We integrate transport robots for growers, and one customer wants samples, tools and small parcels carried between its greenhouses, laboratory and packing hall.
Staff now walk these trips, so we need a small self-driving delivery robot for the paths of that site.

1. Volume: 20 robots a year.
2. Load: 20 kg in a closed hold of at least 30 litres. The hold locks, and opens by itself for the person collecting.
3. Size: at most 1,000 mm long, 750 mm wide (the site's gates) and 950 mm high. A flexible marker must also show 1,000 mm or more above the ground, so that tractor drivers see it.
4. Mass: 40 kg empty, so that two people can lift it into a van.
5. Speed: 1.5 m/s on the level.
6. Duty: an eight-hour shift with 15 km of driving on one charge. On-board supply 24 V, to suit the chargers we hold.
7. Kerbs: climbs 100 mm with the full load.
8. Ramps: drives up 1 in 8 fully loaded, and stands there with the power off.
9. Turning: turns round within a circle of 1.3 m.
10. Ground: paving and packed gravel. With a 20 mm bump under any one wheel it must keep driving and steering.
11. Surroundings: rain, sun and greenhouse humidity.
12. Sensing: detects people and obstacles all round, including low ones close by, and reports its position over the mobile network.
13. Safety: an emergency stop to ISO 13850 that takes the power off every drive.
14. Service: our technician changes the battery on site with hand tools in 15 minutes, and reaches the main electronics without stripping the body.
15. Cost: parts and assembly under 15,000 US dollars a robot, with tooling spread over the first year.

Processes and suppliers are yours to choose.

---

**What the kerb and the turning circle demand**

1. **Load cases.** I expect about 46 kg empty, so 66 kg or 646 N loaded. The loaded centre lies about 98 mm ahead of the middle axle and 260 mm up. The kerb sets the drives; the ramp needs only 646 × 0.124 = 80 N plus rolling drag.

2. **Six small wheels.** Four driven wheels with skid steering would be simpler. On a 640 mm wheelbase, dragging the tyres sideways takes about 646 × 0.6 × 0.32 = 124 N·m. The drives chosen below are rated for 270 N × 0.295 m = 80 N·m, so every turn would run on peak torque. So I use 200 mm wheels on three axles:
   - two driven omni wheels in front, which roll sideways;
   - two driven middle wheels;
   - two rear wheels on arms that swing about the middle axle.

   With the rear wheels lifted, the robot turns about its middle axle within about 1.12 m.

3. **Pushing the front wheels up the face.** At a friction of 0.6, moments about the middle tyres give 646 × 0.098 = F × (0.6 × 0.47 + 0.1), so F = 166 N.
   - The middle motors then give 8.3 N·m each; they are rated at 9, with 20 peak.
   - The front motors give 5 N·m each; they are rated at 4.5, with 10 peak.
   - The nose stands about 3.5 mm behind the front tread at kerb height, so the wheels touch first.

**Lifting the belly over the edge**

4. **Arm length and swing.** The arms are 240 mm long and swing 35° each way, which moves the rear wheels 240 × sin 35° = 138 mm. If the springs in decision 7 take 6° of that, 116 mm remains. The middle wheels still pass a 100 mm kerb with about 10 mm to spare.

5. **One motor for both arms.** With the nose on the kerb and the middle wheels just off the ground, the rear wheels carry 646 × 305 / 596 = 331 N, so the arms need 331 × 0.24 = 79 N·m.
   - Gear pairs of 24:48 and 18:54 teeth give 6:1. At 94% the gearmotor needs 79 / 5.64 = 14 N·m of its rated 20.
   - A motor for each arm would add 1.4 kg, another controller and the task of keeping the two in step. A cross shaft does that with two pinions, which suits the cost aim.

6. **Rear wheels driven by belt.** Motors in the arms would add mass and take cables across a swinging joint. Instead, each middle wheel's shaft runs through the hollow arm pivot and drives a 15 mm toothed belt on two 30-tooth pulleys. When both rear wheels share the load, each tyre slips at about 165 × 0.8 × 0.1 = 13 N·m even at a high friction of 0.8, and the belt is rated at 15. A rear wheel left alone with the load could draw the motor's 20 N·m peak, so the controllers hold the middle motors to 15; the kerb takes 8.3.

7. **A spring in each arm's gear.** With both arms geared rigidly together, six wheel heights are fixed and a bump under one wheel lifts others. A differential lets one arm rise only as the other falls, so both can't follow when the nose lifts. Each pivot gear is therefore a ring that turns 6° either way on its hub against a coil spring, then drives through solid dogs. Each rear wheel floats 240 × sin 6° = 25 mm.

**Keeping gear forces out of thin sheet**

8. **Folded frame, machined seats.** The chassis is a folded channel of 3 mm 5052 aluminium, which is light and needs no tool. Sheet can't hold gear centres, so a milled 6061 seat on each side carries the pivot bearings, the cross shaft's block and the stop pins. Gear and stop forces close through these pieces, which pass only the wheels' load and its moment on to the walls. Oldham couplings, good for 0.8 mm, take up the frame's error at the wheel motors.

9. **Bearings and steels.** The pivots run in 40 × 62 mm bearings and the front and middle wheel shafts in 17 × 35 mm ones. The rear shafts use double-row bearings in carriers that slide 1 mm either way to tension the belts. Drive shafts are 42CrMo4 and drive gears case-hardened 16MnCr5.

**A dry hold over a low battery**

10. **Energy.** Allowing an average of 50 W for computer, sensors and lamps, a shift takes 400 Wh. Rolling drag of 19.4 N over 15 km takes 81 Wh, or 135 Wh at 60% efficiency. Relays and brakes draw up to 1.5 A × 24 V = 36 W while it drives, or 100 Wh in 2.8 hours. A 25.2 V, 28 Ah pack holds 706 Wh. It lies low in the tub on an aluminium door that is also the skid plate.

11. **Hold and lid.** A band of 10 mm foam encloses 34 litres above the deck. A self-locking worm gearmotor opens the lid, and a solenoid bolt locks it.

12. **Body.** Injection moulds can't be paid back over 20 sets, so the skins are vacuum-formed ABS, nominally 2.5 mm. Tub and nose are formed together and parted, which saves a tool. The arch, wheel caps and small lugs are sintered PA12, which needs none.

13. **Seeing and being seen.** A 16-line lidar stands on an arch with its top at 855 mm, clear of the roof. Twelve ultrasonic sensors, three cameras and a depth camera aimed at the ground are there to cover what it misses. A glass-fibre whip reaches 1,118 mm. The computer has GNSS and 4G aerials, to find and report the robot's position.

14. **Wiring.** All motors sit on the chassis, so no cable crosses a moving joint. Each side panel has its own loom and camera lead. Either of two stop buttons, front and rear, opens the rail that holds the drive relays and the controllers' torque inputs, and the spring brakes then close.

**Making**

- Laser-cut and folded 5052: frame, deck, bulkhead, beams and tray. The flat side frames and lid arms fit either side.
- Milled 6061: seats, blocks, motor mounts and arms.
- Turned: housings, carriers, hubs, rims and shafts; bearing seats on the shafts are ground.
- Vacuum-formed: ABS skins and polycarbonate panes.
- Bought: gearmotors, controllers, battery, computer, sensors, bearings, belts, couplings, tyres and seals.

**Assembly and service**

1. Press the nuts into the frame and screw on the tub.
2. Fit the rocker seats, sprung gears and stop pins, then the arms, built and belted on the bench.
3. Fit the front housings and shafts, then the wheel motors with their couplings.
4. With the arms level, lower in the cross shaft and the lifting motor. Add the ties.
5. Fit the tray, boards, nose and body frame, then the battery from below.
6. Fit the hatch, liner, lid, rear skin, cowl, arch, side panels and wheels. The fascia and whip go on last.

The battery door lies about 46 mm above the ground, too low to work at. A hand-cranked stand must first raise the robot and hold it safely, all within the 15 minutes.

To change the battery, lift out the liner, undo the hatch's eight screws and unplug the pack. Six screws then release the door, and four more the pack from the door. Six more open the fascia, behind which lie the computer and body board.

**Check against the brief**

- Volume: met; forming tools are the main product-specific tooling.
- Load and hold: 34 litres with a powered, locking lid, met; 20 kg on the floor to be tested.
- Size: met with the lid shut, at about 865 × 646 × 855 mm, with the whip at 1,118 mm.
- Mass: missed. The pieces add up to about 46 kg, so lifting needs a third person or a ramp. About 6 kg must come out of the frame, milled parts and drives, whose strength must then be worked out again, as must the kerb climb. If that can't be done, would you accept a ramp for the van?
- Speed: 160 rpm × 0.628 m = 1.67 m/s, met by calculation.
- Shift and range: about 635 of 706 Wh, a thin margin, to be tested. A pack that has lost more than a tenth of its capacity falls short, so it needs more cells or the robot a lower draw. The 24 V supply is met, if the chargers held suit a pack that is full at 29.4 V.
- Kerb: reach and torque suffice; grip on wet stone to be tested.
- Ramp: about 100 N needed against 270 N rated, met for driving; holding to be tested.
- Turning: met, at about 1.12 m.
- Bumps: to be tested. The front axles are fixed, so one front wheel still lifts on a bump under the other or under a middle wheel. Both middle wheels should stay down to drive and steer, as the loaded robot's centre lies 98 mm ahead of their axle and tips them up only beyond 370 / 2 = 185 mm.
- Rain, sun and humidity: foam seals and drains; to be tested.
- Sensing: to be tested. The depth camera first sees the ground about 0.33 m ahead of the nose, and nothing is aimed at the ground beside or behind the robot. These blind areas must be worked out, and sensors turned or added where low obstacles would be missed.
- Stop: to be assessed. A button on the front alone would be out of reach from behind, so a second one sits on the rear skin, in series with the first. At about 0.54 m in front and 0.45 m behind, both are lower than the 0.6 m above ground that ISO 13850 advises, which the assessment must settle. The stop also cuts the lid's motor, but not yet the 12 V supply of the lock's solenoid, which it must cut too.
- Service: bay access met; battery time to be tested. The lid must open before the pack can be unplugged, so it has to be changed before it is flat. To end that, the bolt needs a keyed hand release from outside that also raises the lid's edge far enough to grip; the lid can then be pulled up against its motor's slip clutch.
- Cost: not costed; parts, assembly and first-year tooling have yet to be priced against the 15,000 dollars. The single lifting motor, shared forming tool, formed skins and toolless metalwork serve it.

One limit remains. The lifting motor's pinion pushes with about 830 N, and 1,650 N at the drive's 28 N·m peak, 11 mm from the reducer's face, which the chosen unit must allow.

The model that follows still lacks the bolt's hand release and the weight saving, and I have yet to choose the stand. I'm holding its release for all three, and for the points left open above.

design.py (build123d, millimetres) builds the pieces and their assembly, and ends with product, the parts list, where each made piece names the folder of its shop programs. Its other words: bodies: what moves as one, the first standing still; joins: how the copies of a body hold; joints: a tree, each at 0 in the pose drawn; stops: copies that meet at the end of a range; couples: gears, screws, belts and cables; rolls: how it runs on the floor; springs: their two ends; order: each copy with the way it comes from, and how far; show: about six seconds of the product at work; along: threaded on before the wire is fixed; carries: the load of its use; yearly: how many are made in a year; spec: the ratings, loads, sizes and flows of such a product; drives: what moves each axis; tools: tool points with their payload; harnesses: wires and cables with their ends, holds and runs, cut to length. Part 1 of 5:

FILE: design.py
import contextlib
import functools
import math

from build123d import *

# Six-wheeled delivery robot. In its own axes +X is forward and +Y left; the origin is on the floor under the middle axle.
HEADING = 90  # how far it stands turned about Z

# Axles
WHEEL_D = 200
AXLE_Z = WHEEL_D / 2
FRONT_X = 370
ARM_L = 240
WHEEL_Y = 295  # half the track
ROCKER_SWING = 35  # each way
ROCKER_FLOAT = 6  # of each arm on its spring, each way
LID_SWING = 80

# Skin
SKIN, SKIN_OVER = 2.5, 0.12  # formed ABS, and how much thicker it comes off the tool
SEAM = 1
BAND_Y = 146  # half width of rear skin, lid and fascia
BAND_CROWN = 11
RIM_Y = BAND_Y + SEAM  # where the side panels begin
BODY_Y = 230
# Control points (x, z) of the body's side outline: up the tail, over the roof, down the nose and back underneath
RIM = [(-284, 308), (-284, 360), (-284, 412), (-284, 464), (-284, 512), (-254, 559), (-208, 602), (-152, 632), (-85, 644), (15, 642), (130, 634), (250, 623), (355, 610),
       (430, 592), (478, 545), (498, 470), (504, 380), (503, 288), (486, 208), (424, 170), (314, 170), (170, 171), (20, 173), (-90, 179), (-172, 200), (-243, 242)]
PANEL_MID, PANEL_HALF = (110, 405), (394, 234)
BEVEL = (20, 37)  # inward, outward
CREASE = 30  # inset at which the crown begins
CROWN_END, CROWN_SLOPE = 215, 24
TUB_Z, TUB_Y, TUB_DRAFT, TUB_R = 49, 172, 3, 28
TUB_KNEE, TUB_KNEE_R, TUB_TAPER = -90, 400, 15  # behind the knee the flanks draw in, and run out under the side panels' rims
TUB_TOP, NOSE_TOP, SUMP_Z = 279, 238, 38
TUB_LINE = [(-238, 241, 0), (-204, 146, 34), (-60, SUMP_Z, 60), (45, SUMP_Z, 100), (120, TUB_Z, 100)]  # x, z, radius
NOSE_LINE = [(464, TUB_Z, 50), (473, NOSE_TOP, 0)]
TAIL_LIP, NOSE_LIP, LIP_Y = (-2.2, 0.2), (16.7, 18.9), 151  # places on the side outline, where the hull flares out flush with rear skin and fascia; half width as formed
TRIM_Y = BAND_Y - 0.5
TUB_EDGE = [(520, 300), (485, 214, 7), (462, 214, 10), (419, 188, 140), (340, 185, 300), (30, 187, 3000), (-126, 198, 550), (-198, 214, 140), (-249, 250, 100), (-284, 300)]  # x, z, radius
NOTCH_X, NOSE_NOTCH = 465, [(TRIM_Y, 220, 2), (TRIM_Y, 199.5, 2), (161, 213, 20), (172, 215.5, 2), (172, 220, 2)]  # y, z, radius; where a side panel's rim passes the nose's face
RIM_SEAL_D, RIM_SEAL_SPAN, TUB_WASHER = 12, (18.4, 23.6), (5.3, 14, 1.5)
EDGE_SEAL_Y, EDGE_SEAL_SPAN, LIP_SEALS, LIP_LAP = 142.6, (-1.7, 18.2), ((-228, -209), (283.5, 302)), 8
FOAM_T, FOAM_SQUEEZE, RUBBER_SQUEEZE = 6, 1.5, 0.2  # a quarter of the foam, a fifth of flat rubber
DRAINS, DRAIN_D = [(0, 60), (0, -60)], 4  # in the sump
TUB_GAP = 1  # round the bearing housings
REAR_SEAM, FRONT_SEAM = (-216, -214.5), (287.5, 290.5)  # x of the gaps at the lid's ends
COWL_SEAM, COWL_LIP = (561, 562.5), (450, 552, 572)  # z of the gap above the fascia; x and z of the seal under it
GLUE = 0.1
PANE, PANE_LAP, PANE_SLANT = 2.2, 6, -5.5
SIDE_WINDOW = [(-84, 539, 9), (-80, 567, 20), (100, 567, 1500), (390, 536, 36), (421, 411, 22), (100, 494, 900)]  # x, z, radius
REAR_WINDOW = [(127, 452, 6.5), (106, 452, 12), (14, 520, 42), (96, 582, 30), (127, 582, 8)]  # y, z, radius
FRONT_WINDOW = [(-110, 456, 20), (110, 456, 20), (110, 508, 20), (-110, 508, 20)]
DASHES, DASH_PITCH, DASH_L, DASH_W = 7, 53, 45, 7
DASH_MID, DASH_ANGLE = (180, 515), -11
LIGHT_Y, LIGHT_WALL = 191, 1
LIGHT_BOARD = (364, 14)
LIGHT_SCREWS = [k * DASH_PITCH for k in (-2.5, -0.5, 0.5, 2.5)]
WELLS, WELL_INSET, WELL_D = (6.0, 13.0, 17.3, 20.25, 22.1, 25.5), 28, 11  # places on the side outline
REAR_LUGS, COWL_LUGS, FRONT_LUGS, LUG_INSET = (1.0, 2.8, 5.1), (12.2, 13.25), (14.1, 15.4, 16.9), 17
FASCIA_SCREW_Y, FASCIA_OVER = 131, 0.17  # its shallow draw leaves the fascia that much thicker under the heads
SONAR_NECK, SONAR_NUT = (18, 1, 12), (24, 4)  # IEC 60947-5-2 barrel M18 x 1: diameter, pitch, length; its nut's flats and height
SONAR_HOLE, SIDE_SONAR_Z, SIDE_SONAR_X = SONAR_NECK[0] + 0.5, 315, (-195, 95, 385)
NUT_SAGS = {"side": (0.35, 0.15, 0.25), "rear": 0.62, "front": 0.1, "stop": 0.6, "rear stop": 0.1, "fan": 1}  # how hollow the skins are under the panel nuts
END_SONAR_Z, END_SONAR_Y = 327, (-100, 0, 100)  # the front row repeats the rear one
EYE_HOLE, SIDE_EYE, REAR_EYE = 16.5, (102, 441), (88, 505)
EYE_FLANGE, EYE_FLANGE_Z, EYE_SCREWS, EYE_SEATS = (34, 20, 2), -13, [(13, 0), (-13, 0)], {"side": 8, "rear": 14}
BREATHER_AT, BREATHER_HOLE = (0, 400), 5
FITTING_HOLE = 22.5  # IEC 60947-5-1 panel hole
STOP_BUTTON, POWER_BUTTON, CHARGE_SOCKET, HEADLAMPS = (-72, 535), (-45, 365), (45, 365), ((-95, 400), (95, 400))  # y, z on the fascia
REAR_STOP = (-72, 450)  # y, z on the rear skin, which bends forward above the nut
VENT_NECK, VENT_NUT, FAN_SINK = (63, 1.5, 10), (70, 6), 0.4  # EN 60423 thread M63 x 1.5 and its locknut; the fan's flange sits that far under the fascia's crown
VENT_HOLE, VENT_D, FAN_AT, INLET_AT = VENT_NECK[0] + 0.5, 76, (0, 408), (165, 122)  # air comes in at the tub's left flank (x, z) and leaves by the fascia (y, z)
TAIL_LAMP, TAIL_LAMP_AT, TAIL_HOLE = (16, 136), (-277, 420), 10.5
WHIP_AT, WHIP_Y, WHIP_L, WHIP_FERRULE, BOSS_D, BOSS_END = (-219, 512), 256, 586, 26, 42, 266
BEZEL_SPIGOT, BOSS_BORE, PLUG_D = (34, 17), 16, 28
AERIAL_Z, AERIAL_L, AERIAL_HOLE = 136, 60, 6.5
SMA_JACK = (6.35, 0.706, 15)  # IEC 61169-15, 1/4-36: diameter, pitch, length
ARCH_X, ARCH_W, ARCH_TOP, ARCH_WALL, LIDAR_SEAT_D = 414, 68, 781, 3, 110
ARCH_LINE = [(128, 560, 0), (125, 715, 150), (72, ARCH_TOP, 45)]  # y, z, radius
HOOP_Y, HOOP_TOP, HOOP_T, HOOP_FOOT, HOOP_LEG_W = 102, 760, 2, 121, 48
HOOP_LINE = [(HOOP_Y, 715, 80), (62, HOOP_TOP, 25)]
HOOP_SCREWS = [(ARCH_X + dx, s * 114.5) for s in (1, -1) for dx in (-15, 15)]
HOOP_OPENING = (HOOP_LEG_W + 8, 22, 112)  # length, width, y of its middle
LIDAR_D, LIDAR_H, LIDAR_PINS, LIDAR_OUTLET_Y = 90, 72, 35, 28
LIDAR_CABLE, LIDAR_CABLE_D = (ARCH_X - 10, HOOP_OPENING[2]), 4.5  # where it passes the cowl
LIDAR_Z, LIDAR_BAND = ARCH_TOP + 2, (17, 59)

# Chassis
FRAME_T, FRAME_Y, FRAME_Z, FRAME_TOP = 3, 160, 57, 166
FLOOR_Z, WALL_Y = FRAME_Z + FRAME_T, FRAME_Y - FRAME_T
FLOOR_X, TAIL_X = (-66, FRONT_X + 45), -110
POST_X, POST_Y, POST_H, POST_THREAD, TAB_W, TAB_Y = (-92, 145, 345), 138, 55, (10, 14), 36, 127
PAD_H = FRAME_Z - TUB_Z - SKIN
TIE_X, TIE_Z, TIE_W, TIE_SCREW_Z = (-56, FRONT_X + 24), 138, 20, 152
BATTERY_X, BATTERY, BATTERY_GAP = 243, (140, 240, 75), 2
DOOR, DOOR_T, FLAT_SEAL_T = (208, 276), 2, 1.5
DOOR_TOP = TUB_Z - (1 - RUBBER_SQUEEZE) * FLAT_SEAL_T
DOOR_HOLES = [(u, v) for u in (-92, 92) for v in (-125, 0, 125)]
BATTERY_HOLES = [(u, v) for u in (-50, 50) for v in (-100, 100)]
TUB_SCREWS = [(BATTERY_X + u, v) for u, v in DOOR_HOLES]
NOSE_SCREWS = [(FRONT_X + dx, y) for dx, y in ((20, 75), (20, -75), (24, 0))]
RAMP_ANGLE = math.atan2(TUB_LINE[1][1] - SUMP_Z, TUB_LINE[2][0] - TUB_LINE[1][0])
RAMP_X = TUB_LINE[2][0] - (FRAME_Z - SUMP_Z) / math.tan(RAMP_ANGLE) + (SKIN + PAD_H) / math.sin(RAMP_ANGLE)
RAMP_L, RAMP_Y, RAMP_SCREW = 110, 60, (95, 45)
CLINCH = {3: (4.2, 6.3, 1.5), 4: (5.4, 7.9, 2), 5: (6.4, 8.7, 2), 6: (8.7, 11, 4)}  # hole, body, height
CLEAR = {3: 3.4, 4: 4.5, 5: 5.5, 6: 6.6}
RIVET_HOLE = 4.1
LEAD = 0.5  # lead-in chamfer

# Drive line: the figures are distances from the robot's middle plane
B6003, B6002, B6908, B3303 = (17, 35, 10), (15, 32, 9), (40, 62, 12), (17, 47, 22.2)  # ISO 15: bore, outside, width
KEYS = {12: (4, 4, 2.5), 15: (5, 5, 3), 17: (5, 5, 3), 40: (8, 7, 4)}  # DIN 6885 keys by shaft: width, height, depth; the hollow pivot takes a smaller one than a solid shaft
CLIPS = {15: (14.3, 1, 1.1), 17: (16.2, 1, 1.1), 40: (37.5, 1.75, 1.85), 35: (37, 1.5, 1.6), 47: (49.5, 1.75, 1.85), 62: (65, 2, 2.15)}  # DIN 471 and 472: groove, ring, slot
SLIP = 0.02  # off a shaft under a keyed hub or a sliding bearing ring
SHAFT_PRESS, SEAT_PRESS = 0.012, 0.006  # m5 under a pressed inner ring, K7 round a pressed outer ring
DOWEL_OVER, DOWEL_PRESS = 0.01, 0.02  # m6 on a dowel; its hole is reamed under size
MOUNT_Y, MOUNT_T, FOOT_H = 104, 10, 10
PILOT_D, MOTOR_PCD, MOTOR_SHAFT, MOTOR_COLLAR = 26, 40, 12, 5
WHEEL_OUTPUT, LIFT_OUTPUT = (26, 16, 16), (32, 18, 25)  # a gearmotor's shaft: its length, the middle and length of its key
GEARMOTORS = {"front": (46, (62, 30), (56, 16)), "middle": (46, (90, 27), (71, 19)), "rocker": (60, (62, 30), (56, 16))}  # gearbox length; diameter and length of motor and of brake or end cap
MOTOR_MOUNT, MIDDLE_MOUNT = 27, 41  # half widths
FOOT_SCREW, FOOT_L = 9, 16  # beyond the half width
COUPLING_Y, COUPLING_D, COUPLING_HUB, COUPLING_JAW, COUPLING_BORE, COUPLING_GAP = (MOUNT_Y + MOTOR_COLLAR, 154), 26, 17, (8, 5), 17, 0.4
COUPLING_ROOM = (COUPLING_D + 3, 6)  # counterbore in the motor's mount
SHAFT_Y, SHAFT_SHOULDER, SHAFT_COLLAR_D = (132, 308), 272, 21
OUTER_BEARING = 221
BEARING_CLIP = OUTER_BEARING + B6003[2]
INNER_BEARING = {"front": 180, "middle": 190, "rear": BEARING_CLIP - B3303[2]}
COUPLING_KEY, PULLEY_KEY, HUB_KEY = 143, 246, 283
SEAT_Y, SEAT_D, SEAT_FLANGE, SEAT_FLANGE_Y, SEAT_SCREWS, SEAT_WINDOW = (143, 198), 70, (106, 72), 149, (88, 44), 32
PIVOT_BEARINGS, PIVOT_SEAL = (146, 174), 190
PIVOT_SHOULDER = PIVOT_BEARINGS[1] + B6908[2]
PIVOT_Y, PIVOT_BORE, PIVOT_NECK, PIVOT_FLANGE, PIVOT_PCD = (120.5, 236), 28, 45, (72, 6), 60
SEAL_LAND, SEAL_LEAD = 48, (44.4, 3.5)  # DIN 3760: the lead-in's small diameter and length
HOUSING_Y, HOUSING_D, HOUSING_FLANGE, HOUSING_PCD, HOUSING_SEAL = (149, 244), 44, 72, 60, 236
ARM_Y, ARM_R, ARM_WAIST, ARM_BLEND = (210, 259), 40, 58, 40
ARM_FLOOR, ARM_SKIN, ARM_POCKET_R, ARM_BOSS, ARM_PILLAR = 235, 3, 28, (44, 201), 12
COVER_SCREWS = [(x + way * 34 * math.cos(math.radians(a)), 34 * math.sin(math.radians(a))) for x, way in ((0, 1), (-ARM_L, -1)) for a in (-105, 0, 105)] + [(-ARM_L / 2, 0)]
GASKET_T, COVER_T, COVER_HOLE, V_RING = 0.5, 3, 19.5, (23, 4.5)
PULLEY_TEETH, BELT_TEETH, BELT_PITCH, BELT_W, PULLEY_Y = 30, 126, 5, 15, (237, 257)
CARRIER_D, CARRIER_FLANGE, CARRIER_HOLES = 54, (76, 4), [(u, v) for u in (-22.5, 22.5) for v in (-24, 24)]
CARRIER_FACE = ARM_Y[0] + CARRIER_FLANGE[1]
TAKE_UP, JACK_ANGLE, JACK_Y = 1, 56, 230  # the rear axle's travel each way, and the screw that sets it
FIRST_STAGE, SECOND_STAGE, BACKLASH = (1.5, 24, 48), (2, 18, 54), 0.12  # module, pinion, wheel
CROSS_X = SECOND_STAGE[0] * (SECOND_STAGE[1] + SECOND_STAGE[2]) / 2
LIFT_X = CROSS_X + FIRST_STAGE[0] * (FIRST_STAGE[1] + FIRST_STAGE[2]) / 2
PIVOT_GEAR_Y, PINION_Y, CROSS_GEAR_Y, MOTOR_PINION_Y, LIFT_FACE = (126, 138), (125, 143), (70, 82), (70, 85), 65  # the first stage meshes close to the gearmotor's bearings
PIVOT_KEY, END_THREAD, ENCODER_GRUB, CROSS_HUB_Y, MOTOR_HUB_END = 135, 14, 116, (69, 96), 98
PIVOT_KEYSEAT = (B6908[0], PIVOT_KEY - 7, 32)  # open at the end, so that the key slides in under the gear
CROSS_END, CROSS_BEARING, BLOCK_Y, CROSS_D = 146.5, 108, (105, 117), 20
BLOCK_R, BLOCK_HALF, BLOCK_LEG, FITTED_BOLT = 22, 30, (28, 49), (8, 50)  # the leg is measured from the cross shaft; ISO 7379 shoulder
BLOCK_BOLTS = [(39, 21), (39, -21)]
LIFT_LEG, LIFT_SCREWS, LIFT_DOWELS = (27, 43), [(35, 10), (35, -10)], [(35, 22), (35, -22)]  # from the rocker motor's axis
LIFT_T, LIFT_SINK, LIFT_SCREW_UNDER = 4, 11.4, 0.1  # the gears run over the heads of the gearmotor's screws
STOP_R, STOP_SPREAD, STOP_SWING, STOP_SLOT, STOP_PIN = 38, 60, ROCKER_SWING, 13, 8  # the rubbers' play in the slots leaves 0.75 degrees of overrun
STOP_PIN_L, STOP_PIN_DEPTH, STOP_HOLE_DEPTH = 35, 12, 13  # the pins are pressed into ears of the rocker seat
STOP_EAR, STOP_EAR_ROOT, SEAT_HEAD_ROOM = 17, 4.2, 12.4
RING_BORE, RING_PLAY, RING_END_PLAY = 90, 0.2, 0.15  # a pivot gear turns on the three lobes of its hub
ROCKER_HUB_CORE, ROCKER_HUB_SLEEVE, DOG_BORE = 58, 52, 53
DOG_ANGLE, DOG_ROOT, DOG_CORNER = 45, 3.2, 3.5  # the dogs' faces lie that far to each side of the bottom; radii
SPRING_R, SPRING_D, SPRING_WIRE, SPRING_COILS, SPRING_L, SPRING_FREE, SPRING_ROOM = 35, 16, 2.5, 5, 25, 26, 2.2
CHEEK_D, CHEEK_T, CHEEK_WINDOW, CHEEK_SPREAD = 98, 1.5, 11.6, 118  # the window is narrower than the spring, and so keeps it in
ENCODER_SCREWS, ENCODER_PCD, ENCODER_PILOT, ENCODER_GEAR_Y = ((-35, 5), (-35, -17)), 28, 16, (110, 130, 138)

# Wheels: the figures are distances from the wheel's middle plane
HUB_D, HUB_BORE, HUB_END, HUB_FLANGE, HUB_PCD = 26, 15, 14, (54, 7), 40
TYRE_W, BEAD_R, BEAD_W, RIM_FACE, RIM_WEB, RIM_WALL = 50, 52, 18, 20, 4, 1.5
VALVE_R, VALVE_D, VALVE_HOLE = 38, 7.7, 9  # ISO 4570 8V1 stem of the tube, behind the cap
CAP_R, OMNI_CAP_R, STAR_Z, STAR_T, CAP_TOP = 58, 83, 21.5, 5, 28
STAR, OMNI_STAR, STAR_SINK = (57, 8), (54, 9), 13.6  # length and half width at the tip
STAR_ANGLE, OMNI_STAR_ANGLE, COLLAR_D = 15, 90, 19
ROLLERS, ROLLER_D, ROLLER_L, ROLLER_PIN = 18, 18, 20, (3, 26)
ROLLER_R = (WHEEL_D - ROLLER_D) / 2
OMNI_R, OMNI_CHEEK_T, OMNI_RIVET_R = 96, 1.5, 72

# Body frame, hold and lid
SHEET, SIDE_Y, SIDE_INSET = 2, 150, 9
SIDE_OUT = SIDE_Y + SHEET
DECK_Z, DECK_X, FLANGE = FRAME_TOP + POST_H, (-186, 440), 22
DECK_WINDOWS, DECK_WINDOW_W = [(50, 400), (348, 84)], 200  # x, length
HATCH_T, HATCH_LAP, HATCH_SCREWS = 1.5, 14, [(x, s * 136) for x in (-115, -5, 105, 215) for s in (1, -1)]
BULKHEAD_TIES, DECK_TIE = [(112, 300), (-112, 300)], (415, 10)
DECK_TOP = DECK_Z + SHEET
HATCH_Z = DECK_TOP + (1 - RUBBER_SQUEEZE) * FLAT_SEAL_T
BULKHEAD_X, BULKHEAD_Z, BULKHEAD_FLANGE_Z, BULKHEAD_NECK = 270, (246, 572), 505, 60
TAIL_BEAM_X, TAIL_BEAM_Z, TAIL_TIES = -176, (505, 566), [(-100, 514), (-25, 514)]
ARCH_BEAM_Z, ARCH_BEAM_W, ARCH_BEAM_T = 550, 60, 4
GNSS_AT = (ARCH_X, 58)
DEPTH_EYE, DEPTH_EYE_AT, DEPTH_EYE_DIP, DEPTH_EYE_SCREW = (90, 25, 25), (486, 492), 25, 22.5  # size, middle of its face, degrees below level
EYE_BRACKET_W, EYE_BRACKET_SCREWS = 60, [(393, 18), (393, -18)]
FRAME_RIVETS = {"deck": [(x, DECK_Z + 13) for x in (-110, 50, 210, 380)], "bulkhead": [(BULKHEAD_X - 11, z) for z in (265, 345, 415, 490)],
                "tail": [(TAIL_BEAM_X + 13, z) for z in (517, 554)], "arch": [(ARCH_X + dx, ARCH_BEAM_Z - 19) for dx in (-19, 19)]}
SIDE_WINDOWS = [[(-140, 252), (45, 252), (45, 352), (-140, 352)], [(65, 252), (245, 252), (245, 352), (65, 352)], [(-140, 408), (45, 408), (45, 608), (-140, 602)], [(65, 408), (245, 408), (245, 592), (65, 606)],
                [(282, 252), (440, 252), (470, 340), (464, 470), (440, 518), (365, 518), (365, 560), (282, 560)], [(-215, 268), (-162, 252), (-162, 352), (-250, 352), (-250, 325)],
                [(-250, 408), (-162, 408), (-162, 482), (-250, 482)]]
SIDE_SLOTS, SIDE_SLOT_Z, SIDE_SLOT_W = [(-28, 56), (85, 110), (210, 110), (338, 90)], 208, 26  # x, length
LOOM_X, LOOM_Z = (-200, -90, 30, 145, 230), (368, 392)  # tie bridges on the side frames
HOLD_X, HOLD_Y, HOLD_WALL, HOLD_R, HOLD_SEAM = (-170, 265), 131, 10, 30, 0.2
HOLD_FLOOR = HATCH_Z + HATCH_T + HOLD_WALL
HINGE, HINGE_HEX, HINGE_JOURNAL, HINGE_BUSH_D = (335, 590), 10, 8, 14
HINGE_FLOAT, HINGE_PLAY, BUSH_PRESS = 0.2, 0.06, 0.08
HINGE_GROOVE = (7, SIDE_OUT + 2.15, SIDE_OUT + 3.1)  # DIN 6799 7: diameter, from, to
LID_ARM_Y, LID_ARM_T, NECK_R, NECK_ANGLE = 136, 4, (57, 73), 65
LID_PAN_Z, LID_PAN_T, LID_PAN_X = 582, 1, (-204, 270)
HOLD_TOP, LID_SEAL_W = LID_PAN_Z - FOAM_T + FOAM_SQUEEZE, 5
LID_RIVETS = [(x, LID_PAN_Z + 11) for x in (-140, 50, 235)]
LID_LUGS, LID_LUG_INSET, LID_LUG_SLIDE = (7.3, 9.3, 10.95), 12, 2
LID_MOTOR_Y, LID_MOTOR_SCREWS = -16, [(HINGE[0] + dx, HINGE[1] + dz) for dx in (-14, 14) for dz in (-30, 12)]
LID_BRACKET_SCREWS = [(-38, 530), (-38, 560)]
LOCK_AT, LOCK_Y, LOCK_STROKE, LOCK_EYE = (-189, 540), LID_ARM_Y - 2, 10, 13
LOCK_HOLES = [(u, v) for u in (15, 50) for v in (-19, 19)]
LOCK_SCREWS = [(LOCK_Y - u, LOCK_AT[1] - v) for u, v in LOCK_HOLES]

# Electrics
TRAY_Z, TRAY_X, TRAY_NECK, TRAY_WING_X, TRAY_SCREWS = 141, (45, 322), 122, 165, ((180, 152), (308, 152))
TRAY_TIES = [(130, 24)]
GROMMETS, GROMMET_HOLE = [(LIFT_X, -10), (294, 106)], 35  # for the leads of rocker motor and battery
TRAY_TOP = TRAY_Z + SHEET
DRIVERS = {"left middle": (74, 80, 180), "right middle": (74, -80, 180), "rocker": (74, 0, 0), "left front": (294, 45, 0), "right front": (294, -45, 0)}  # x, y, turn
DRIVER_EARS = 32
BOARD_T, BOARD_CORNER, STANDOFF = 1.6, 3, 8
POWER_BOARD, POWER_BOARD_X, MAIN_FUSE = (100, 170), 208, (14, 50)
POWER_HOLES = [(x, y) for x in (-45, 45) for y in (-80, 80)] + [(-45, -22), (45, 0)]
BODY_BOARD, BODY_BOARD_Z = (170, 90), 440
BODY_HOLES = [(x, y) for x in (-80, 0, 80) for y in (-40, 40)]
COMPUTER, COMPUTER_Z = (160, 80, 60), 292
COMPUTER_SCREWS = [(s * 88, COMPUTER_Z + dz) for s in (1, -1) for dz in (-28, 28)]

UP = (Align.CENTER, Align.CENTER, Align.MIN)
DOWN = (Align.CENTER, Align.CENTER, Align.MAX)


def at(point, way):
    """A place with Z along way and, where it can be, Y upward."""
    way = Vector(way).normalized()
    return Location(Plane(point, Vector(0, 0, 1).cross(way) if abs(way.Z) < 0.99 else (1, 0, 0), way))


def way_of(place, way=(0, 0, 1)):
    return (place * Pos(*way)).position - place.position


def polar(radius, degrees):
    return radius * math.cos(math.radians(degrees)), radius * math.sin(math.radians(degrees))


def rounded(corners):
    """A sketch through corners (u, v) or (u, v, radius)."""
    turn = sum(a[0] * b[1] - b[0] * a[1] for a, b in zip(corners, corners[1:] + corners[:1]))
    with BuildSketch() as sketch:
        Polygon(*[c[:2] for c in (corners if turn > 0 else corners[::-1])], align=None)
        for u, v, radius in (c for c in corners if len(c) > 2 and c[2]):
            fillet(sketch.vertices().sort_by_distance((u, v, 0))[0], radius)
    return sketch.sketch


def strip(path, thickness):
    """Section of bent sheet that lies left of a path; the inside radius is one thickness unless a corner gives its own."""
    ways = [(Vector(*b[:2]) - Vector(*a[:2])).normalized() for a, b in zip(path, path[1:])]
    near, far = [], []
    for k, corner in enumerate(path):
        before, after = (Vector(-w.Y, w.X) for w in (ways[max(k - 1, 0)], ways[min(k, len(ways) - 1)]))
        turn, inside = before.cross(after).Z, corner[2] if len(corner) > 2 else thickness
        radii = (0, 0) if abs(turn) < 1e-9 else (inside, inside + thickness) if turn < 0 else (inside + thickness, inside)
        other = Vector(*corner[:2]) + (before + after) * (thickness / (1 + before.dot(after)))
        near.append((*corner[:2], radii[0]))
        far.append((other.X, other.Y, radii[1]))
    return rounded(near + far[::-1])


def across(sketch, y0, y1):
    """A sketch in (x, z) drawn out from y0 to y1."""
    with BuildPart() as prism:
        extrude(Plane.XZ.offset(-y0) * sketch, amount=y1 - y0, dir=(0, 1, 0))
    return prism.part


def block(x0, x1, y0, y1, z0, z1):
    return Solid.make_box(abs(x1 - x0), abs(y1 - y0), abs(z1 - z0), Plane((min(x0, x1), min(y0, y1), min(z0, z1))))


def peg(place, d, reach=7):
    """What a drill takes out at a place, to both sides of it."""
    return Solid.make_cylinder(d / 2, 2 * reach, Plane(place * Pos(0, 0, -reach)))


def circles(points, d):
    with BuildSketch() as sketch:
        with Locations(*points):
            Circle(d / 2)
    return sketch.sketch


def steps(start, *lands, lead=(0, 0)):
    """Points (r, z) of a stepped shaft or bore from lands (diameter, up to z); lead chamfers its ends, negative in a bore."""
    points = []
    for d, end in lands:
        points += [(d / 2, start), (d / 2, end)]
        start = end
    (r0, z0), (r1, z1) = points[0], points[-1]
    first = [(r0 - lead[0], z0), (r0, z0 + abs(lead[0]))] if lead[0] else [points[0]]
    last = [(r1, z1 - abs(lead[1])), (r1 - lead[1], z1)] if lead[1] else [points[-1]]
    return first + points[1:-1] + last


def ring(bore, d, z0, z1, lead=0.0):
    """Outside and bore of a plain ring."""
    return steps(z0, (d, z1), lead=(lead, lead)), steps(z0, (bore, z1), lead=(-lead, -lead))


def turned(section):
    """A body about Z from its outside and its bore (or none), both as points (r, z) with z rising."""
    outside, bore = section
    with BuildPart() as part:
        with BuildSketch(Plane.XZ):
            Polygon(*outside, *(bore or [(0, outside[0][1]), (0, outside[-1][1])])[::-1], align=None)
        revolve(axis=Axis.Z)
    return part.part


def rim(t, inset=0.0):
    """The point (x, z) of the side outline at t (0 to len(RIM)), moved inward, and the outward normal there."""
    k, u = math.floor(t), t % 1
    near = [RIM[(k + i) % len(RIM)] for i in (-1, 0, 1, 2)]
    blend = ((1 - u) ** 3, 3 * u**3 - 6 * u * u + 4, -3 * u**3 + 3 * u * u + 3 * u + 1, u**3)
    slope = (-((1 - u) ** 2), 3 * u * u - 4 * u, -3 * u * u + 2 * u + 1, u * u)
    x, z = (sum(w * p[i] for w, p in zip(blend, near)) / 6 for i in (0, 1))
    dx, dz = (sum(w * p[i] for w, p in zip(slope, near)) for i in (0, 1))
    nx, nz = -dz / math.hypot(dx, dz), dx / math.hypot(dx, dz)
    return x - inset * nx, z - inset * nz, nx, nz


def panel_section(wall=0.0):
    """Rows (inset, y) of a side panel from its rim to its middle, less a wall: bevel, crease and crown."""
    run, steep, gentle = CROWN_END - CREASE, math.atan2(BEVEL[1], BEVEL[0]), math.radians(CROWN_SLOPE)
    radius = (CREASE - BEVEL[0]) / (math.sin(steep) - math.sin(gentle))
    bevel = [(BEVEL[0] * f, RIM_Y + BEVEL[1] * f, steep) for f in (-0.4, 1)]
    crease = [(BEVEL[0] + radius * (math.sin(steep) - math.sin(a)), RIM_Y + BEVEL[1] + radius * (math.cos(a) - math.cos(steep)), a) for a in (steep + (gentle - steep) * k / 3 for k in range(4))]
    rise = BODY_Y - crease[-1][1]
    power = math.tan(gentle) * run / rise
    dome = [(CROWN_END - f * run, BODY_Y - rise * f**power, math.atan(math.tan(gentle) * f ** (power - 1))) for f in (1 - 0.19 * k for k in range(6))]
    return [[(inset + wall * math.sin(a), y - wall * math.cos(a)) for inset, y, a in rows] for rows in (bevel, crease, dome)]


def panel_ring(inset, y):
    """The side outline moved inward: square to itself near the rim, scaled about the middle further in."""
    true = inset if inset < 40 else 40 + 30 * math.tanh((inset - 40) / 30)
    kx, kz = ((half - inset) / (half - true) for half in PANEL_HALF)
    points = [Vector(PANEL_MID[0] + (x - PANEL_MID[0]) * kx, y, PANEL_MID[1] + (z - PANEL_MID[1]) * kz) for x, z, *_ in (rim(k / 2, true) for k in range(2 * len(RIM)))]
    return Wire([Edge.make_spline(points, periodic=True, parameters=list(range(len(points) + 1)))])


@functools.cache
def pillow(wall=0.0):
    """The left side panel as a full body, less a wall; it runs on a little past the rim."""
    zones = [[panel_ring(*row) for row in rows] for rows in panel_section(wall)]
    skins = [face for rings in zones for face in Shell.make_loft(rings).faces()]
    return Solid(Shell([*skins, Face(zones[0][0]), Face(zones[-1][-1])])).fix()


def crown(y):
    """How far the band between the side panels stands outside the side outline at y."""
    return BAND_CROWN * (1 - (y / BAND_Y) ** 2)


@functools.cache
def band(t0, t1, outer=0.0, inner=SKIN, half=BAND_Y):
    """The crowned band from t0 to t1 of the side outline, between two depths under its face."""
    sections, count = [], round(5 * (t1 - t0)) + 2
    for t in (t0 + (t1 - t0) * k / count for k in range(count + 1)):
        at = lambda y, depth: Vector(rim(t, depth)[0], y, rim(t, depth)[1])
        top, under = ([at(-half, d - crown(half)), at(0, d - 2 * BAND_CROWN + crown(half)), at(half, d - crown(half))] for d in (outer, inner))
        sections.append(Wire([Edge.make_bezier(*top), Edge.make_line(top[2], under[2]), Edge.make_bezier(*under[::-1]), Edge.make_line(under[0], top[0])]))
    return Solid.make_loft(sections)


@functools.cache
def hull(wall=0.0):
    """Tub and nose as one full body, less a wall; it runs on above their rims."""
    line, top, lean = TUB_LINE + NOSE_LINE, 330, math.tan(math.radians(TUB_DRAFT))
    ways = [(Vector(*b[:2]) - Vector(*a[:2])).normalized() for a, b in zip(line, line[1:])]
    inward, corners = [Vector(-w.Y, w.X) for w in ways], []
    for k, (x, z, radius) in enumerate(line):
        before, after = inward[max(k - 1, 0)], inward[min(k, len(ways) - 1)]
        p = Vector(x, z) + (before + after) * (wall / (1 + before.dot(after)))
        if not radius:
            p += ways[min(k, len(ways) - 1)] * ((top - p.Y) / ways[min(k, len(ways) - 1)].Y)
        corners.append((p.X, p.Y, radius and radius - math.copysign(wall, before.cross(after).Z)))
    side, run = across(rounded(corners), -BODY_Y, BODY_Y), 250
    y, knee = TUB_Y - wall - TUB_Z * lean, TUB_KNEE + wall * math.tan(math.radians(TUB_TAPER / 2))
    flank = [(600, y, 0), (knee, y, TUB_KNEE_R - wall), (knee - run, y - run * math.tan(math.radians(TUB_TAPER)), 0)]
    with BuildPart() as part:
        extrude(rounded([*flank, *[(x, -y, radius) for x, y, radius in flank[::-1]]]), amount=top + 9)
        draft([f for f in part.faces().filter_by(GeomType.PLANE) if abs(f.normal_at().Y) > 0.99], Plane.XY, -TUB_DRAFT)
        add(side, mode=Mode.INTERSECT)
        fillet([e for e in part.edges() if abs(e.center().Y) > 100 and e.center().Z < top - 1 and side.shell().distance_to(e @ 0.5) < 0.01], TUB_R - wall)
    return part.part


def flared_hull(wall=0.0):
    """The hull with the lips at its ends, which carry on the crown of rear skin and fascia."""
    return hull(wall) + [band(*lip, wall, 60 + wall, LIP_Y - wall) for lip in (TAIL_LIP, NOSE_LIP)]


def spot(solid, start, way):
    """The place where a ray first meets a solid, with Z pointing out of it."""
    point, normal = min(solid.find_intersection_points(Axis(start, way)), key=lambda hit: (hit[0] - Vector(start)).length)
    return at(point, normal if normal.dot(Vector(way)) < 0 else -normal)


@functools.cache
def on_panel(x, z, side=1):
    place = spot(pillow(), (x, 2 * BODY_Y, z), (0, -1, 0))
    p, n = place.position, way_of(place)
    return at((p.X, side * p.Y, p.Z), (n.X, side * n.Y, n.Z))


def rear_band(*depths):
    return band(-0.9, 6.4, *depths)


def lid_band(*depths):
    return band(5.2, 11.8, *depths)


def front_band(*depths):
    return band(11.0, 18.0, *depths)


@functools.cache
def on_rear(y, z):
    return spot(rear_band(), (-600, y, z), (1, 0, 0))


@functools.cache
def on_front(y, z):
    return spot(front_band(), (800, y, z), (-1, 0, 0))


def on_rim(t, inset, y):
    """A place on the side outline: Z along the axles toward the outside, Y out of the outline."""
    x, z, nx, nz = rim(t, inset)
    out = Vector(0, math.copysign(1, y), 0)
    return Location(Plane((x, y, z), Vector(nx, 0, nz).cross(out), out))


def squared(corners, slant=0):
    """A pane trimmed square, which covers a window and the lap by which it is bonded."""
    box = (Rot(0, 0, -slant) * rounded(corners)).bounding_box()
    with BuildSketch() as sketch:
        with Locations(Rot(0, 0, slant) * Pos(box.center())):
            Rectangle(box.size.X + 2 * PANE_LAP, box.size.Y + 2 * PANE_LAP)
    return sketch.sketch


def dashes(shrink=0.0):
    """The seven light slots of a side window, in (x, z)."""
    with BuildSketch() as sketch:
        with Locations(Location(DASH_MID, DASH_ANGLE)), GridLocations(DASH_PITCH, 0, DASHES, 1):
            RectangleRounded(DASH_L - 2 * shrink, DASH_W - 2 * shrink, 2.2 - shrink)
    return sketch.sketch


def panel_holes(side):
    """Drilled square to a side panel: place and diameter."""
    return [*[(on_panel(x, SIDE_SONAR_Z, side), SONAR_HOLE) for x in SIDE_SONAR_X], (on_panel(*SIDE_EYE, side), EYE_HOLE), (on_panel(*TAIL_LAMP_AT, side), TAIL_HOLE)]


def panel_openings(side):
    """Routed along the axles: window, screw wells and, on the right, the way for the whip's boss."""
    with BuildSketch() as sketch:
        add(rounded(SIDE_WINDOW))
        with Locations(*[rim(t, WELL_INSET)[:2] for t in WELLS]):
            Circle(WELL_D / 2)
        if side < 0:
            with Locations(WHIP_AT):
                Circle(BOSS_D / 2 + 0.5)
    return sketch.sketch


def side_panel(side):
    with BuildPart() as part:
        add(pillow())
        add(block(-400, 600, RIM_Y, 300, 0, 800), mode=Mode.INTERSECT)
        add(pillow(SKIN), mode=Mode.SUBTRACT)
        add(across(panel_openings(side), RIM_Y, 300), mode=Mode.SUBTRACT)
        add([peg(place, d) for place, d in panel_holes(1)], mode=Mode.SUBTRACT)
        if side < 0:
            mirror(about=Plane.XZ, mode=Mode.REPLACE)
    return part.part


def make_left_panel():  # the right one mirrored, less the whip
    return side_panel(1)


def make_right_panel():
    return side_panel(-1)


def side_pane(side):
    with BuildPart() as part:
        add(across(squared([*SIDE_WINDOW[:-1], (SIDE_EYE[0], SIDE_EYE[1] - EYE_HOLE)], PANE_SLANT) - dashes(), RIM_Y, 300))
        add(pillow(SKIN + GLUE), mode=Mode.INTERSECT)
        add([pillow(SKIN + GLUE + PANE), peg(on_panel(*SIDE_EYE), EYE_HOLE + 1)], mode=Mode.SUBTRACT)
        if side < 0:
            mirror(about=Plane.XZ, mode=Mode.REPLACE)
    return part.part


def make_left_pane():
    return side_pane(1)


def make_right_pane():
    return side_pane(-1)


def light_bar(side):
    """Hollow bar behind a side pane; its seven teeth fill the slots, and the light of three lamps shines through the thin, even wall of each."""
    lay = Location(DASH_MID, DASH_ANGLE)
    with BuildSketch() as back:
        with Locations(lay):
            RectangleRounded(LIGHT_BOARD[0] + 8, LIGHT_BOARD[1] + 2, 3)
    with BuildSketch() as pockets:
        with Locations(lay), GridLocations(DASH_PITCH, 0, DASHES, 1):
            RectangleRounded(DASH_L - 1, LIGHT_BOARD[1] - 3, 1)
    with BuildSketch() as pilots:
        with Locations(lay), Locations(*[(u, 0) for u in LIGHT_SCREWS]):
            Circle(1.15)
    with BuildPart() as part:
        add(across(back.sketch, LIGHT_Y, 300) & pillow(SKIN + 2 * GLUE + PANE))
        add([tooth & pillow(SKIN - 0.5) for tooth in across(dashes(0.3), LIGHT_Y, 300).solids()])
        add([room & pillow(SKIN + 2 * GLUE + PANE + LIGHT_WALL) for room in across(pockets.sketch, LIGHT_Y, 300).solids()], mode=Mode.SUBTRACT)
        add([room & pillow(SKIN - 0.5 + LIGHT_WALL) for room in across(dashes(0.3 + LIGHT_WALL), LIGHT_Y, 300).solids()], mode=Mode.SUBTRACT)
        add(across(pilots.sketch, LIGHT_Y, 300), mode=Mode.SUBTRACT)
        if side < 0:
            mirror(about=Plane.XZ, mode=Mode.REPLACE)
    return part.part


def make_left_light_bar():
    return light_bar(1)


def make_right_light_bar():
    return light_bar(-1)


def make_screw_well():
    """Bonded behind the crease of a side panel; its floor is screwed to the side frame."""
    bevel, crease, dome = ([(WELL_INSET - inset, y - SIDE_OUT) for inset, y in rows] for rows in panel_section(SKIN + 2 * GLUE))
    with BuildPart() as part:
        with BuildSketch(Plane.YZ):
            with BuildLine():
                Polyline(crease[-1], dome[1], (dome[1][0], bevel[0][1]), bevel[0], crease[0])
                ThreePointArc(crease[0], crease[1], crease[-1])
            make_face()
        extrude(amount=20, both=True)
        Cylinder(9, 60, align=UP, mode=Mode.INTERSECT)
        with Locations((0, 0, 4)):
            Cylinder(WELL_D / 2, 60, align=UP, mode=Mode.SUBTRACT)
        Cylinder(2.5, 10, mode=Mode.SUBTRACT)
    return part.part

def lug(section, radius, length, pilot):
    """Block under the band, from its section (outward, along the axles); its top is rounder than the skin, and its screw lies on Z."""
    with BuildPart() as part:
        with BuildSketch(Plane.YZ):
            add(rounded(section))
        revolve(axis=Axis((0, -radius, 0), (0, 0, 1)))
        Box(length, 60, 60, mode=Mode.INTERSECT)
        Cylinder(pilot / 2, 28, mode=Mode.SUBTRACT)
    return part.part


def frame_lug(depth, gap):
    top, ledge = lambda z: LUG_INSET - SKIN - gap + crown(SIDE_Y + z), LUG_INSET - SIDE_INSET - 0.5
    return lug([(-6, 0), (-6, -depth, 2), (top(-depth), -depth), (top(-8), -8), (ledge, -8, 1), (ledge, 0)], 100, 18, 3.1)


def make_skin_lug():
    """Bonded under the edge of rear skin or cowl, and screwed through the side frame."""
    return frame_lug(16, GLUE)


FASCIA_SCREW = at((0, LUG_INSET + crown(FASCIA_SCREW_Y), FASCIA_SCREW_Y - SIDE_Y), (0, 1, 2 * BAND_CROWN * FASCIA_SCREW_Y / BAND_Y**2))  # on its lug, square to the skin


def make_fascia_lug():
    """Stays on the side frame, and takes a screw of the fascia from outside."""
    with BuildPart() as part:
        add(frame_lug(26, 0))
        add(peg(FASCIA_SCREW, 3.1, 16), mode=Mode.SUBTRACT)
    return part.part


def make_lid_lug():
    """Bonded under the lid's skin with elastic polyurethane, and screwed through its arm."""
    top = lambda z: LID_LUG_INSET - SKIN - GLUE + crown(LID_ARM_Y + z)
    return lug([(-5, 0), (-5, -16, 2), (top(-30) - 3, -16, 2), (top(-30) - 3, -30), (top(-30), -30), (top(0), 0)], 190, 30, 2.3)


def lug_places(lugs):
    return [on_rim(t, LUG_INSET, s * SIDE_Y) for s in (1, -1) for t in lugs]


def camera_seat(length):
    """Bonded behind a pane; the camera's flange is screwed to it, which sets its depth and roll."""
    with BuildPart() as part:
        with BuildSketch():
            SlotOverall(EYE_FLANGE[0] + 2, EYE_FLANGE[1] + 2)
            add(circles([(0, 0)], EYE_HOLE) + circles(EYE_SCREWS, 2.3), mode=Mode.SUBTRACT)
        extrude(amount=length)
    return part.part


def make_side_camera_seat():
    return camera_seat(EYE_SEATS["side"])


def make_rear_camera_seat():
    return camera_seat(EYE_SEATS["rear"])


def rear_holes():
    return [*[(on_rear(y, END_SONAR_Z), SONAR_HOLE) for y in END_SONAR_Y], (on_rear(*BREATHER_AT), BREATHER_HOLE), (on_rear(*REAR_STOP), FITTING_HOLE)]


def make_rear_skin():
    with BuildPart() as part:
        add(rear_band())
        add(block(-400, REAR_SEAM[0], -300, 300, TUB_TOP + 1.5, 800), mode=Mode.INTERSECT)
        extrude(Plane.YZ * rounded(REAR_WINDOW), amount=400, dir=(-1, 0, 0), mode=Mode.SUBTRACT)
        add([peg(place, d) for place, d in rear_holes()], mode=Mode.SUBTRACT)
    return part.part


def make_rear_pane():
    with BuildPart() as part:
        add(rear_band(SKIN + GLUE, SKIN + GLUE + PANE))
        extrude(Plane.YZ * squared(REAR_WINDOW), amount=400, dir=(-1, 0, 0), mode=Mode.INTERSECT)
    return part.part


def make_lid_skin():
    with BuildPart() as part:
        add(lid_band())
        add(block(REAR_SEAM[1], FRONT_SEAM[0], -300, 300, 0, 800), mode=Mode.INTERSECT)
    return part.part


def fascia_holes():
    return [*[(on_front(y, END_SONAR_Z), SONAR_HOLE) for y in END_SONAR_Y], *[(on_front(*p), FITTING_HOLE) for p in (STOP_BUTTON, POWER_BUTTON, CHARGE_SOCKET, *HEADLAMPS)],
            *[(place * FASCIA_SCREW, CLEAR[4]) for place in lug_places(FRONT_LUGS)]]


def hoop_openings():
    with BuildSketch() as sketch:
        with Locations((ARCH_X, HOOP_OPENING[2]), (ARCH_X, -HOOP_OPENING[2])):
            RectangleRounded(*HOOP_OPENING[:2], 4.2)
    return sketch.sketch


def make_cowl():
    """The roof under the arch; it stays on when the fascia comes off."""
    with BuildPart() as part:
        add(front_band())
        add(block(FRONT_SEAM[1], 600, -300, 300, COWL_SEAM[1], 800), mode=Mode.INTERSECT)
        extrude(Plane.XY.offset(ARCH_BEAM_Z) * hoop_openings(), amount=100, mode=Mode.SUBTRACT)
    return part.part


def fascia_openings():
    return rounded(FRONT_WINDOW) + circles([FAN_AT], VENT_HOLE)


def make_fascia():
    """Service cover of the electronics bay, on six screws."""
    with BuildPart() as part:
        add(front_band())
        add(block(FRONT_SEAM[1], 600, -300, 300, NOSE_TOP + 1.5, COWL_SEAM[0]), mode=Mode.INTERSECT)
        extrude(Plane.YZ * fascia_openings(), amount=600, dir=(1, 0, 0), mode=Mode.SUBTRACT)
        add([peg(place, d) for place, d in fascia_holes()], mode=Mode.SUBTRACT)
    return part.part


def make_front_pane():
    with BuildPart() as part:
        add(front_band(SKIN + GLUE, SKIN + GLUE + PANE))
        extrude(Plane.YZ * squared(FRONT_WINDOW), amount=600, dir=(1, 0, 0), mode=Mode.INTERSECT)
    return part.part


def tub_trim():
    """What is routed off the flanks of tub and nose, seen from the side: their rims then run just under the side panels' bevels."""
    return rounded(TUB_EDGE)


def axle_openings():
    with BuildSketch() as sketch:
        with Locations((0, AXLE_Z)):
            Circle(SEAT_D / 2 + TUB_GAP)
        with Locations((FRONT_X, AXLE_Z)):
            Circle(HOUSING_D / 2 + TUB_GAP)
    return sketch.sketch


def under_floor(x, y):
    return at((x, y, FRAME_Z), (0, 0, -1))


def tub_fixings():
    """Places under the chassis frame, Z pointing down to the tub."""
    c, s = math.cos(RAMP_ANGLE), math.sin(RAMP_ANGLE)
    return [under_floor(*p) for p in TUB_SCREWS] + [at((RAMP_X - RAMP_SCREW[0] * c, side * RAMP_SCREW[1], FRAME_Z + RAMP_SCREW[0] * s), (-s, 0, -c)) for side in (1, -1)]


def nose_fixings():
    return [under_floor(*p) for p in NOSE_SCREWS]


def aerial_place():
    """Square on the ramp, just under the tail's lower edge."""
    (x0, z0, _), (x1, z1, _) = TUB_LINE[1:3]
    return at((x0 + (x1 - x0) * (AERIAL_Z - z0) / (z1 - z0), 0, AERIAL_Z), (z1 - z0, 0, x0 - x1))


def tub_holes(fixings):
    return [(place * Pos(0, 0, PAD_H + SKIN), 6.5) for place in fixings]


def tub_openings():
    return [*tub_holes(tub_fixings()), (aerial_place(), AERIAL_HOLE), *[(at((*p, SUMP_Z), (0, 0, -1)), DRAIN_D) for p in DRAINS]]


def hull_piece(x0, x1, top, holes):
    with BuildPart() as part:
        add(flared_hull())
        add(block(x0, x1, -300, 300, 0, top), mode=Mode.INTERSECT)
        add(flared_hull(SKIN), mode=Mode.SUBTRACT)
        for y0, y1 in ((TRIM_Y, 300), (-300, -TRIM_Y)):
            add(across(tub_trim() + axle_openings(), y0, y1), mode=Mode.SUBTRACT)
        add([peg(place, d) for place, d in holes], mode=Mode.SUBTRACT)
    return part.part


def battery_opening():
    with BuildSketch() as sketch:
        RectangleRounded(BATTERY[0] + 2 * BATTERY_GAP, BATTERY[1] + 2 * BATTERY_GAP, 10)
    return sketch.sketch


def make_tub():
    with BuildPart() as part:
        add(hull_piece(-400, FRONT_X - SEAM, TUB_TOP, tub_openings()))
        extrude(Pos(BATTERY_X, 0) * battery_opening(), amount=FRAME_Z, mode=Mode.SUBTRACT)
        add(across(circles([INLET_AT], VENT_HOLE), TRIM_Y, 300), mode=Mode.SUBTRACT)
    return part.part


def door_outline():
    with BuildSketch() as sketch:
        RectangleRounded(*DOOR, 12)
        add(circles(DOOR_HOLES, CLEAR[5]), mode=Mode.SUBTRACT)
    return sketch.sketch


def make_battery_door():
    """Skid plate under the belly; the pack is screwed to it and drops out with it."""
    with BuildPart() as part:
        extrude(door_outline() - circles(BATTERY_HOLES, CLEAR[5]), amount=DOOR_T)
    return part.part


def make_door_gasket():
    with BuildPart() as part:
        extrude(door_outline() - battery_opening(), amount=FLAT_SEAL_T)
    return part.part


def nose_notches():
    """Routed from ahead, in (y, z)."""
    return rounded(NOSE_NOTCH) + rounded([(-y, z, radius) for y, z, radius in NOSE_NOTCH])


def make_nose():
    with BuildPart() as part:
        add(hull_piece(FRONT_X + SEAM, 600, NOSE_TOP, tub_holes(nose_fixings())))
        extrude(Plane.YZ.offset(NOTCH_X) * nose_notches(), amount=60, dir=(1, 0, 0), mode=Mode.SUBTRACT)
    return part.part


def hull_lip_seal(lip, top):
    """Foam lip bonded inside a lip of the hull; the lower edge of the skin above lands on it."""
    with BuildPart() as part:
        add(band(*lip, SKIN - FOAM_SQUEEZE, SKIN - FOAM_SQUEEZE + FOAM_T) & block(-400, 600, 0.1 - EDGE_SEAL_Y, EDGE_SEAL_Y - 0.1, top - LIP_LAP, top + LIP_LAP))
        add(band(*lip, -1, SKIN) & block(-400, 600, -200, 200, 0, top), mode=Mode.SUBTRACT)
    return part.part


def make_nose_seal():
    return hull_lip_seal(NOSE_LIP, NOSE_TOP)


def make_tail_seal():
    return hull_lip_seal(TAIL_LIP, TUB_TOP)


def tub_pad_section():
    return ring(CLEAR[5], 16, 0, PAD_H)


def make_tub_pad():
    return turned(tub_pad_section())


def both_ways(half):
    """Corners (y, z, radius) of a symmetric outline from those of its left half."""
    return [*half, *[(-c[0], *c[1:]) for c in half[::-1]]]


def make_arch():
    """White cover of the arch with the lidar's seat; open toward the hoop, with room for the lidar's cable."""
    (y0, z0, _), (y1, z1, r1), (y2, z2, r2) = ARCH_LINE
    room = [(y0 - ARCH_WALL, z0 - 1), (y1 - ARCH_WALL, z1 - 1, r1 - ARCH_WALL), (y2 - 1.5, z2 - ARCH_WALL, r2 - ARCH_WALL)]
    middle = Plane.YZ.offset(ARCH_X)
    with BuildPart() as seat:
        with Locations((ARCH_X, 0, HOOP_TOP)):
            Cylinder(LIDAR_SEAT_D / 2, LIDAR_Z - HOOP_TOP, align=UP)
        chamfer(seat.edges().sort_by(Axis.Z)[-1], 1.5)
    with BuildPart() as part:
        extrude(middle * rounded(both_ways(ARCH_LINE)), amount=ARCH_W / 2, both=True)
        fillet([e for e in part.edges() if abs(e.center().X - ARCH_X) > ARCH_W / 2 - 0.1 and e.center().Z > z0 + 1], 4)
        add(seat.part)
        extrude(middle * rounded(both_ways([(HOOP_Y, z0 - 1), *HOOP_LINE])), amount=ARCH_W, both=True, mode=Mode.SUBTRACT)
        extrude(middle * rounded(both_ways(room)), amount=ARCH_W / 2 - ARCH_WALL, both=True, mode=Mode.SUBTRACT)
        add(band(11.5, 14.2, -0.6, 75), mode=Mode.SUBTRACT)
        with Locations((ARCH_X, 0, HOOP_TOP + HOOP_T)):
            Box(ARCH_W - ARCH_WALL, 18, ARCH_TOP - HOOP_TOP - HOOP_T, align=UP)
            Cylinder(CLEAR[6] / 2, 60, mode=Mode.SUBTRACT)
            with Locations((0, LIDAR_OUTLET_Y)):
                Cylinder(11, 60, mode=Mode.SUBTRACT)
        with Locations((ARCH_X, 0, LIDAR_Z)), GridLocations(2 * LIDAR_PINS, 0, 2, 1):
            Cylinder(1.85, 3, align=UP)
    return part.part


def make_hoop():
    """Dark steel strip that lines the arch and carries the lidar."""
    foot, half, leg = ARCH_BEAM_Z, ARCH_W / 2 - ARCH_WALL - 0.4, HOOP_LEG_W / 2
    side = [(-leg, foot - 1), (leg, foot - 1), (leg, 600), (half, 594), (half, 800), (-half, 800), (-half, 614), (-leg, 614)]
    with BuildPart() as part:
        extrude(Plane.YZ.offset(ARCH_X) * strip(both_ways([(HOOP_FOOT, foot), (HOOP_Y, foot, 1.5 * HOOP_T), *HOOP_LINE])[::-1], HOOP_T), amount=ARCH_W, both=True)
        add(across(rounded([(ARCH_X + x, z) for x, z in side]), -200, 200), mode=Mode.INTERSECT)
        with Locations(*[(x, y, foot) for x, y in HOOP_SCREWS]):
            Cylinder(CLEAR[4] / 2, 10, mode=Mode.SUBTRACT)
        add(peg(Pos(ARCH_X, 0, HOOP_TOP), CLEAR[6]), mode=Mode.SUBTRACT)
    return part.part


def whip_boss_section():
    length = BOSS_END - SIDE_OUT
    return [(BOSS_D / 2, 0), (BOSS_D / 2, length)], steps(0, (CLEAR[6], 8), (BOSS_BORE, length - BEZEL_SPIGOT[1] - 0.5), (BEZEL_SPIGOT[0], length))


def make_whip_boss():
    with BuildPart() as part:
        add(turned(whip_boss_section()))
        with Locations(at((BOSS_D / 2 - 1, 0, WHIP_Y - SIDE_OUT), (1, 0, 0))):
            Cylinder(5, 3, align=UP, mode=Mode.SUBTRACT)
            Cylinder(CLEAR[6] / 2, 12, mode=Mode.SUBTRACT)
    return part.part


def whip_bezel_section():
    r, (spigot, depth) = BOSS_D / 2, BEZEL_SPIGOT
    return [*steps(-depth, (spigot - 0.1, 0), lead=(LEAD, 0)), (r, 0), (r, 5), (r - 2, 7)], [*steps(-depth, (BOSS_BORE, -3.5), (PLUG_D, 4)), (PLUG_D / 2 + 3, 7)]


WHIP_THREAD = at((BEZEL_SPIGOT[0] / 2, 0, WHIP_Y - BOSS_END), (1, 0, 0))


def make_whip_bezel():
    """The whip screws through the boss into its spigot, and so holds it."""
    with BuildPart() as part:
        add(turned(whip_bezel_section()))
        add(peg(WHIP_THREAD, 6, 12), mode=Mode.SUBTRACT)
    return part.part


# Chassis and drive line


def axle(side, x=0.0):
    """On an axle line: Z toward the outside, X forward."""
    return Location(Plane((x, 0, AXLE_Z), (1, 0, 0), (0, side, 0)))


def upright(side, x=0.0):
    """On an axle line: Z toward the outside, Y upward."""
    return at((x, 0, AXLE_Z), (0, side, 0))


def foot_screws():
    """Where the wheel motors' mounts are screwed to the floor."""
    return [(x + way * (half + FOOT_SCREW), s * (MOUNT_Y + MOUNT_T / 2)) for s in (1, -1) for x, half in ((0, MIDDLE_MOUNT), (FRONT_X, MOTOR_MOUNT)) for way in (1, -1)]


WALL_SCREWS = [*TRAY_SCREWS, *[(x, TIE_SCREW_Z) for x in TIE_X]]
SEAT_HOLES = [(u * SEAT_SCREWS[0] / 2, v * SEAT_SCREWS[1] / 2) for u in (1, -1) for v in (1, -1)]
SEAT_BOLTS = [(CROSS_X + u, v) for u, v in BLOCK_BOLTS]
HOUSING_HOLES = [polar(HOUSING_PCD / 2, 45 + 90 * k) for k in range(4)]
MOTOR_HOLES = [polar(MOTOR_PCD / 2, 45 + 90 * k) for k in range(4)]
PIVOT_HOLES = [polar(PIVOT_PCD / 2, 30 + 60 * k) for k in range(6)]
PIVOT_DOWELS = [polar(PIVOT_PCD / 2, a) for a in (60, 240)]
HUB_HOLES = [polar(HUB_PCD / 2, 60 * k) for k in range(6)]
STOP_HOLES = [polar(STOP_R, 90 + s * STOP_SPREAD) for s in (1, -1)]
SEAT_STOPS = [(u, s * v) for u, v in STOP_HOLES for s in (1, -1)]  # a seat is turned over for the other side, and its upper pair is used
CHEEK_RIVETS = [polar(STOP_R, 90 + k * CHEEK_SPREAD) for k in (-1, 0, 1)]
ENCODER_HOLES = [polar(ENCODER_PCD / 2, 120 * k) for k in range(3)]
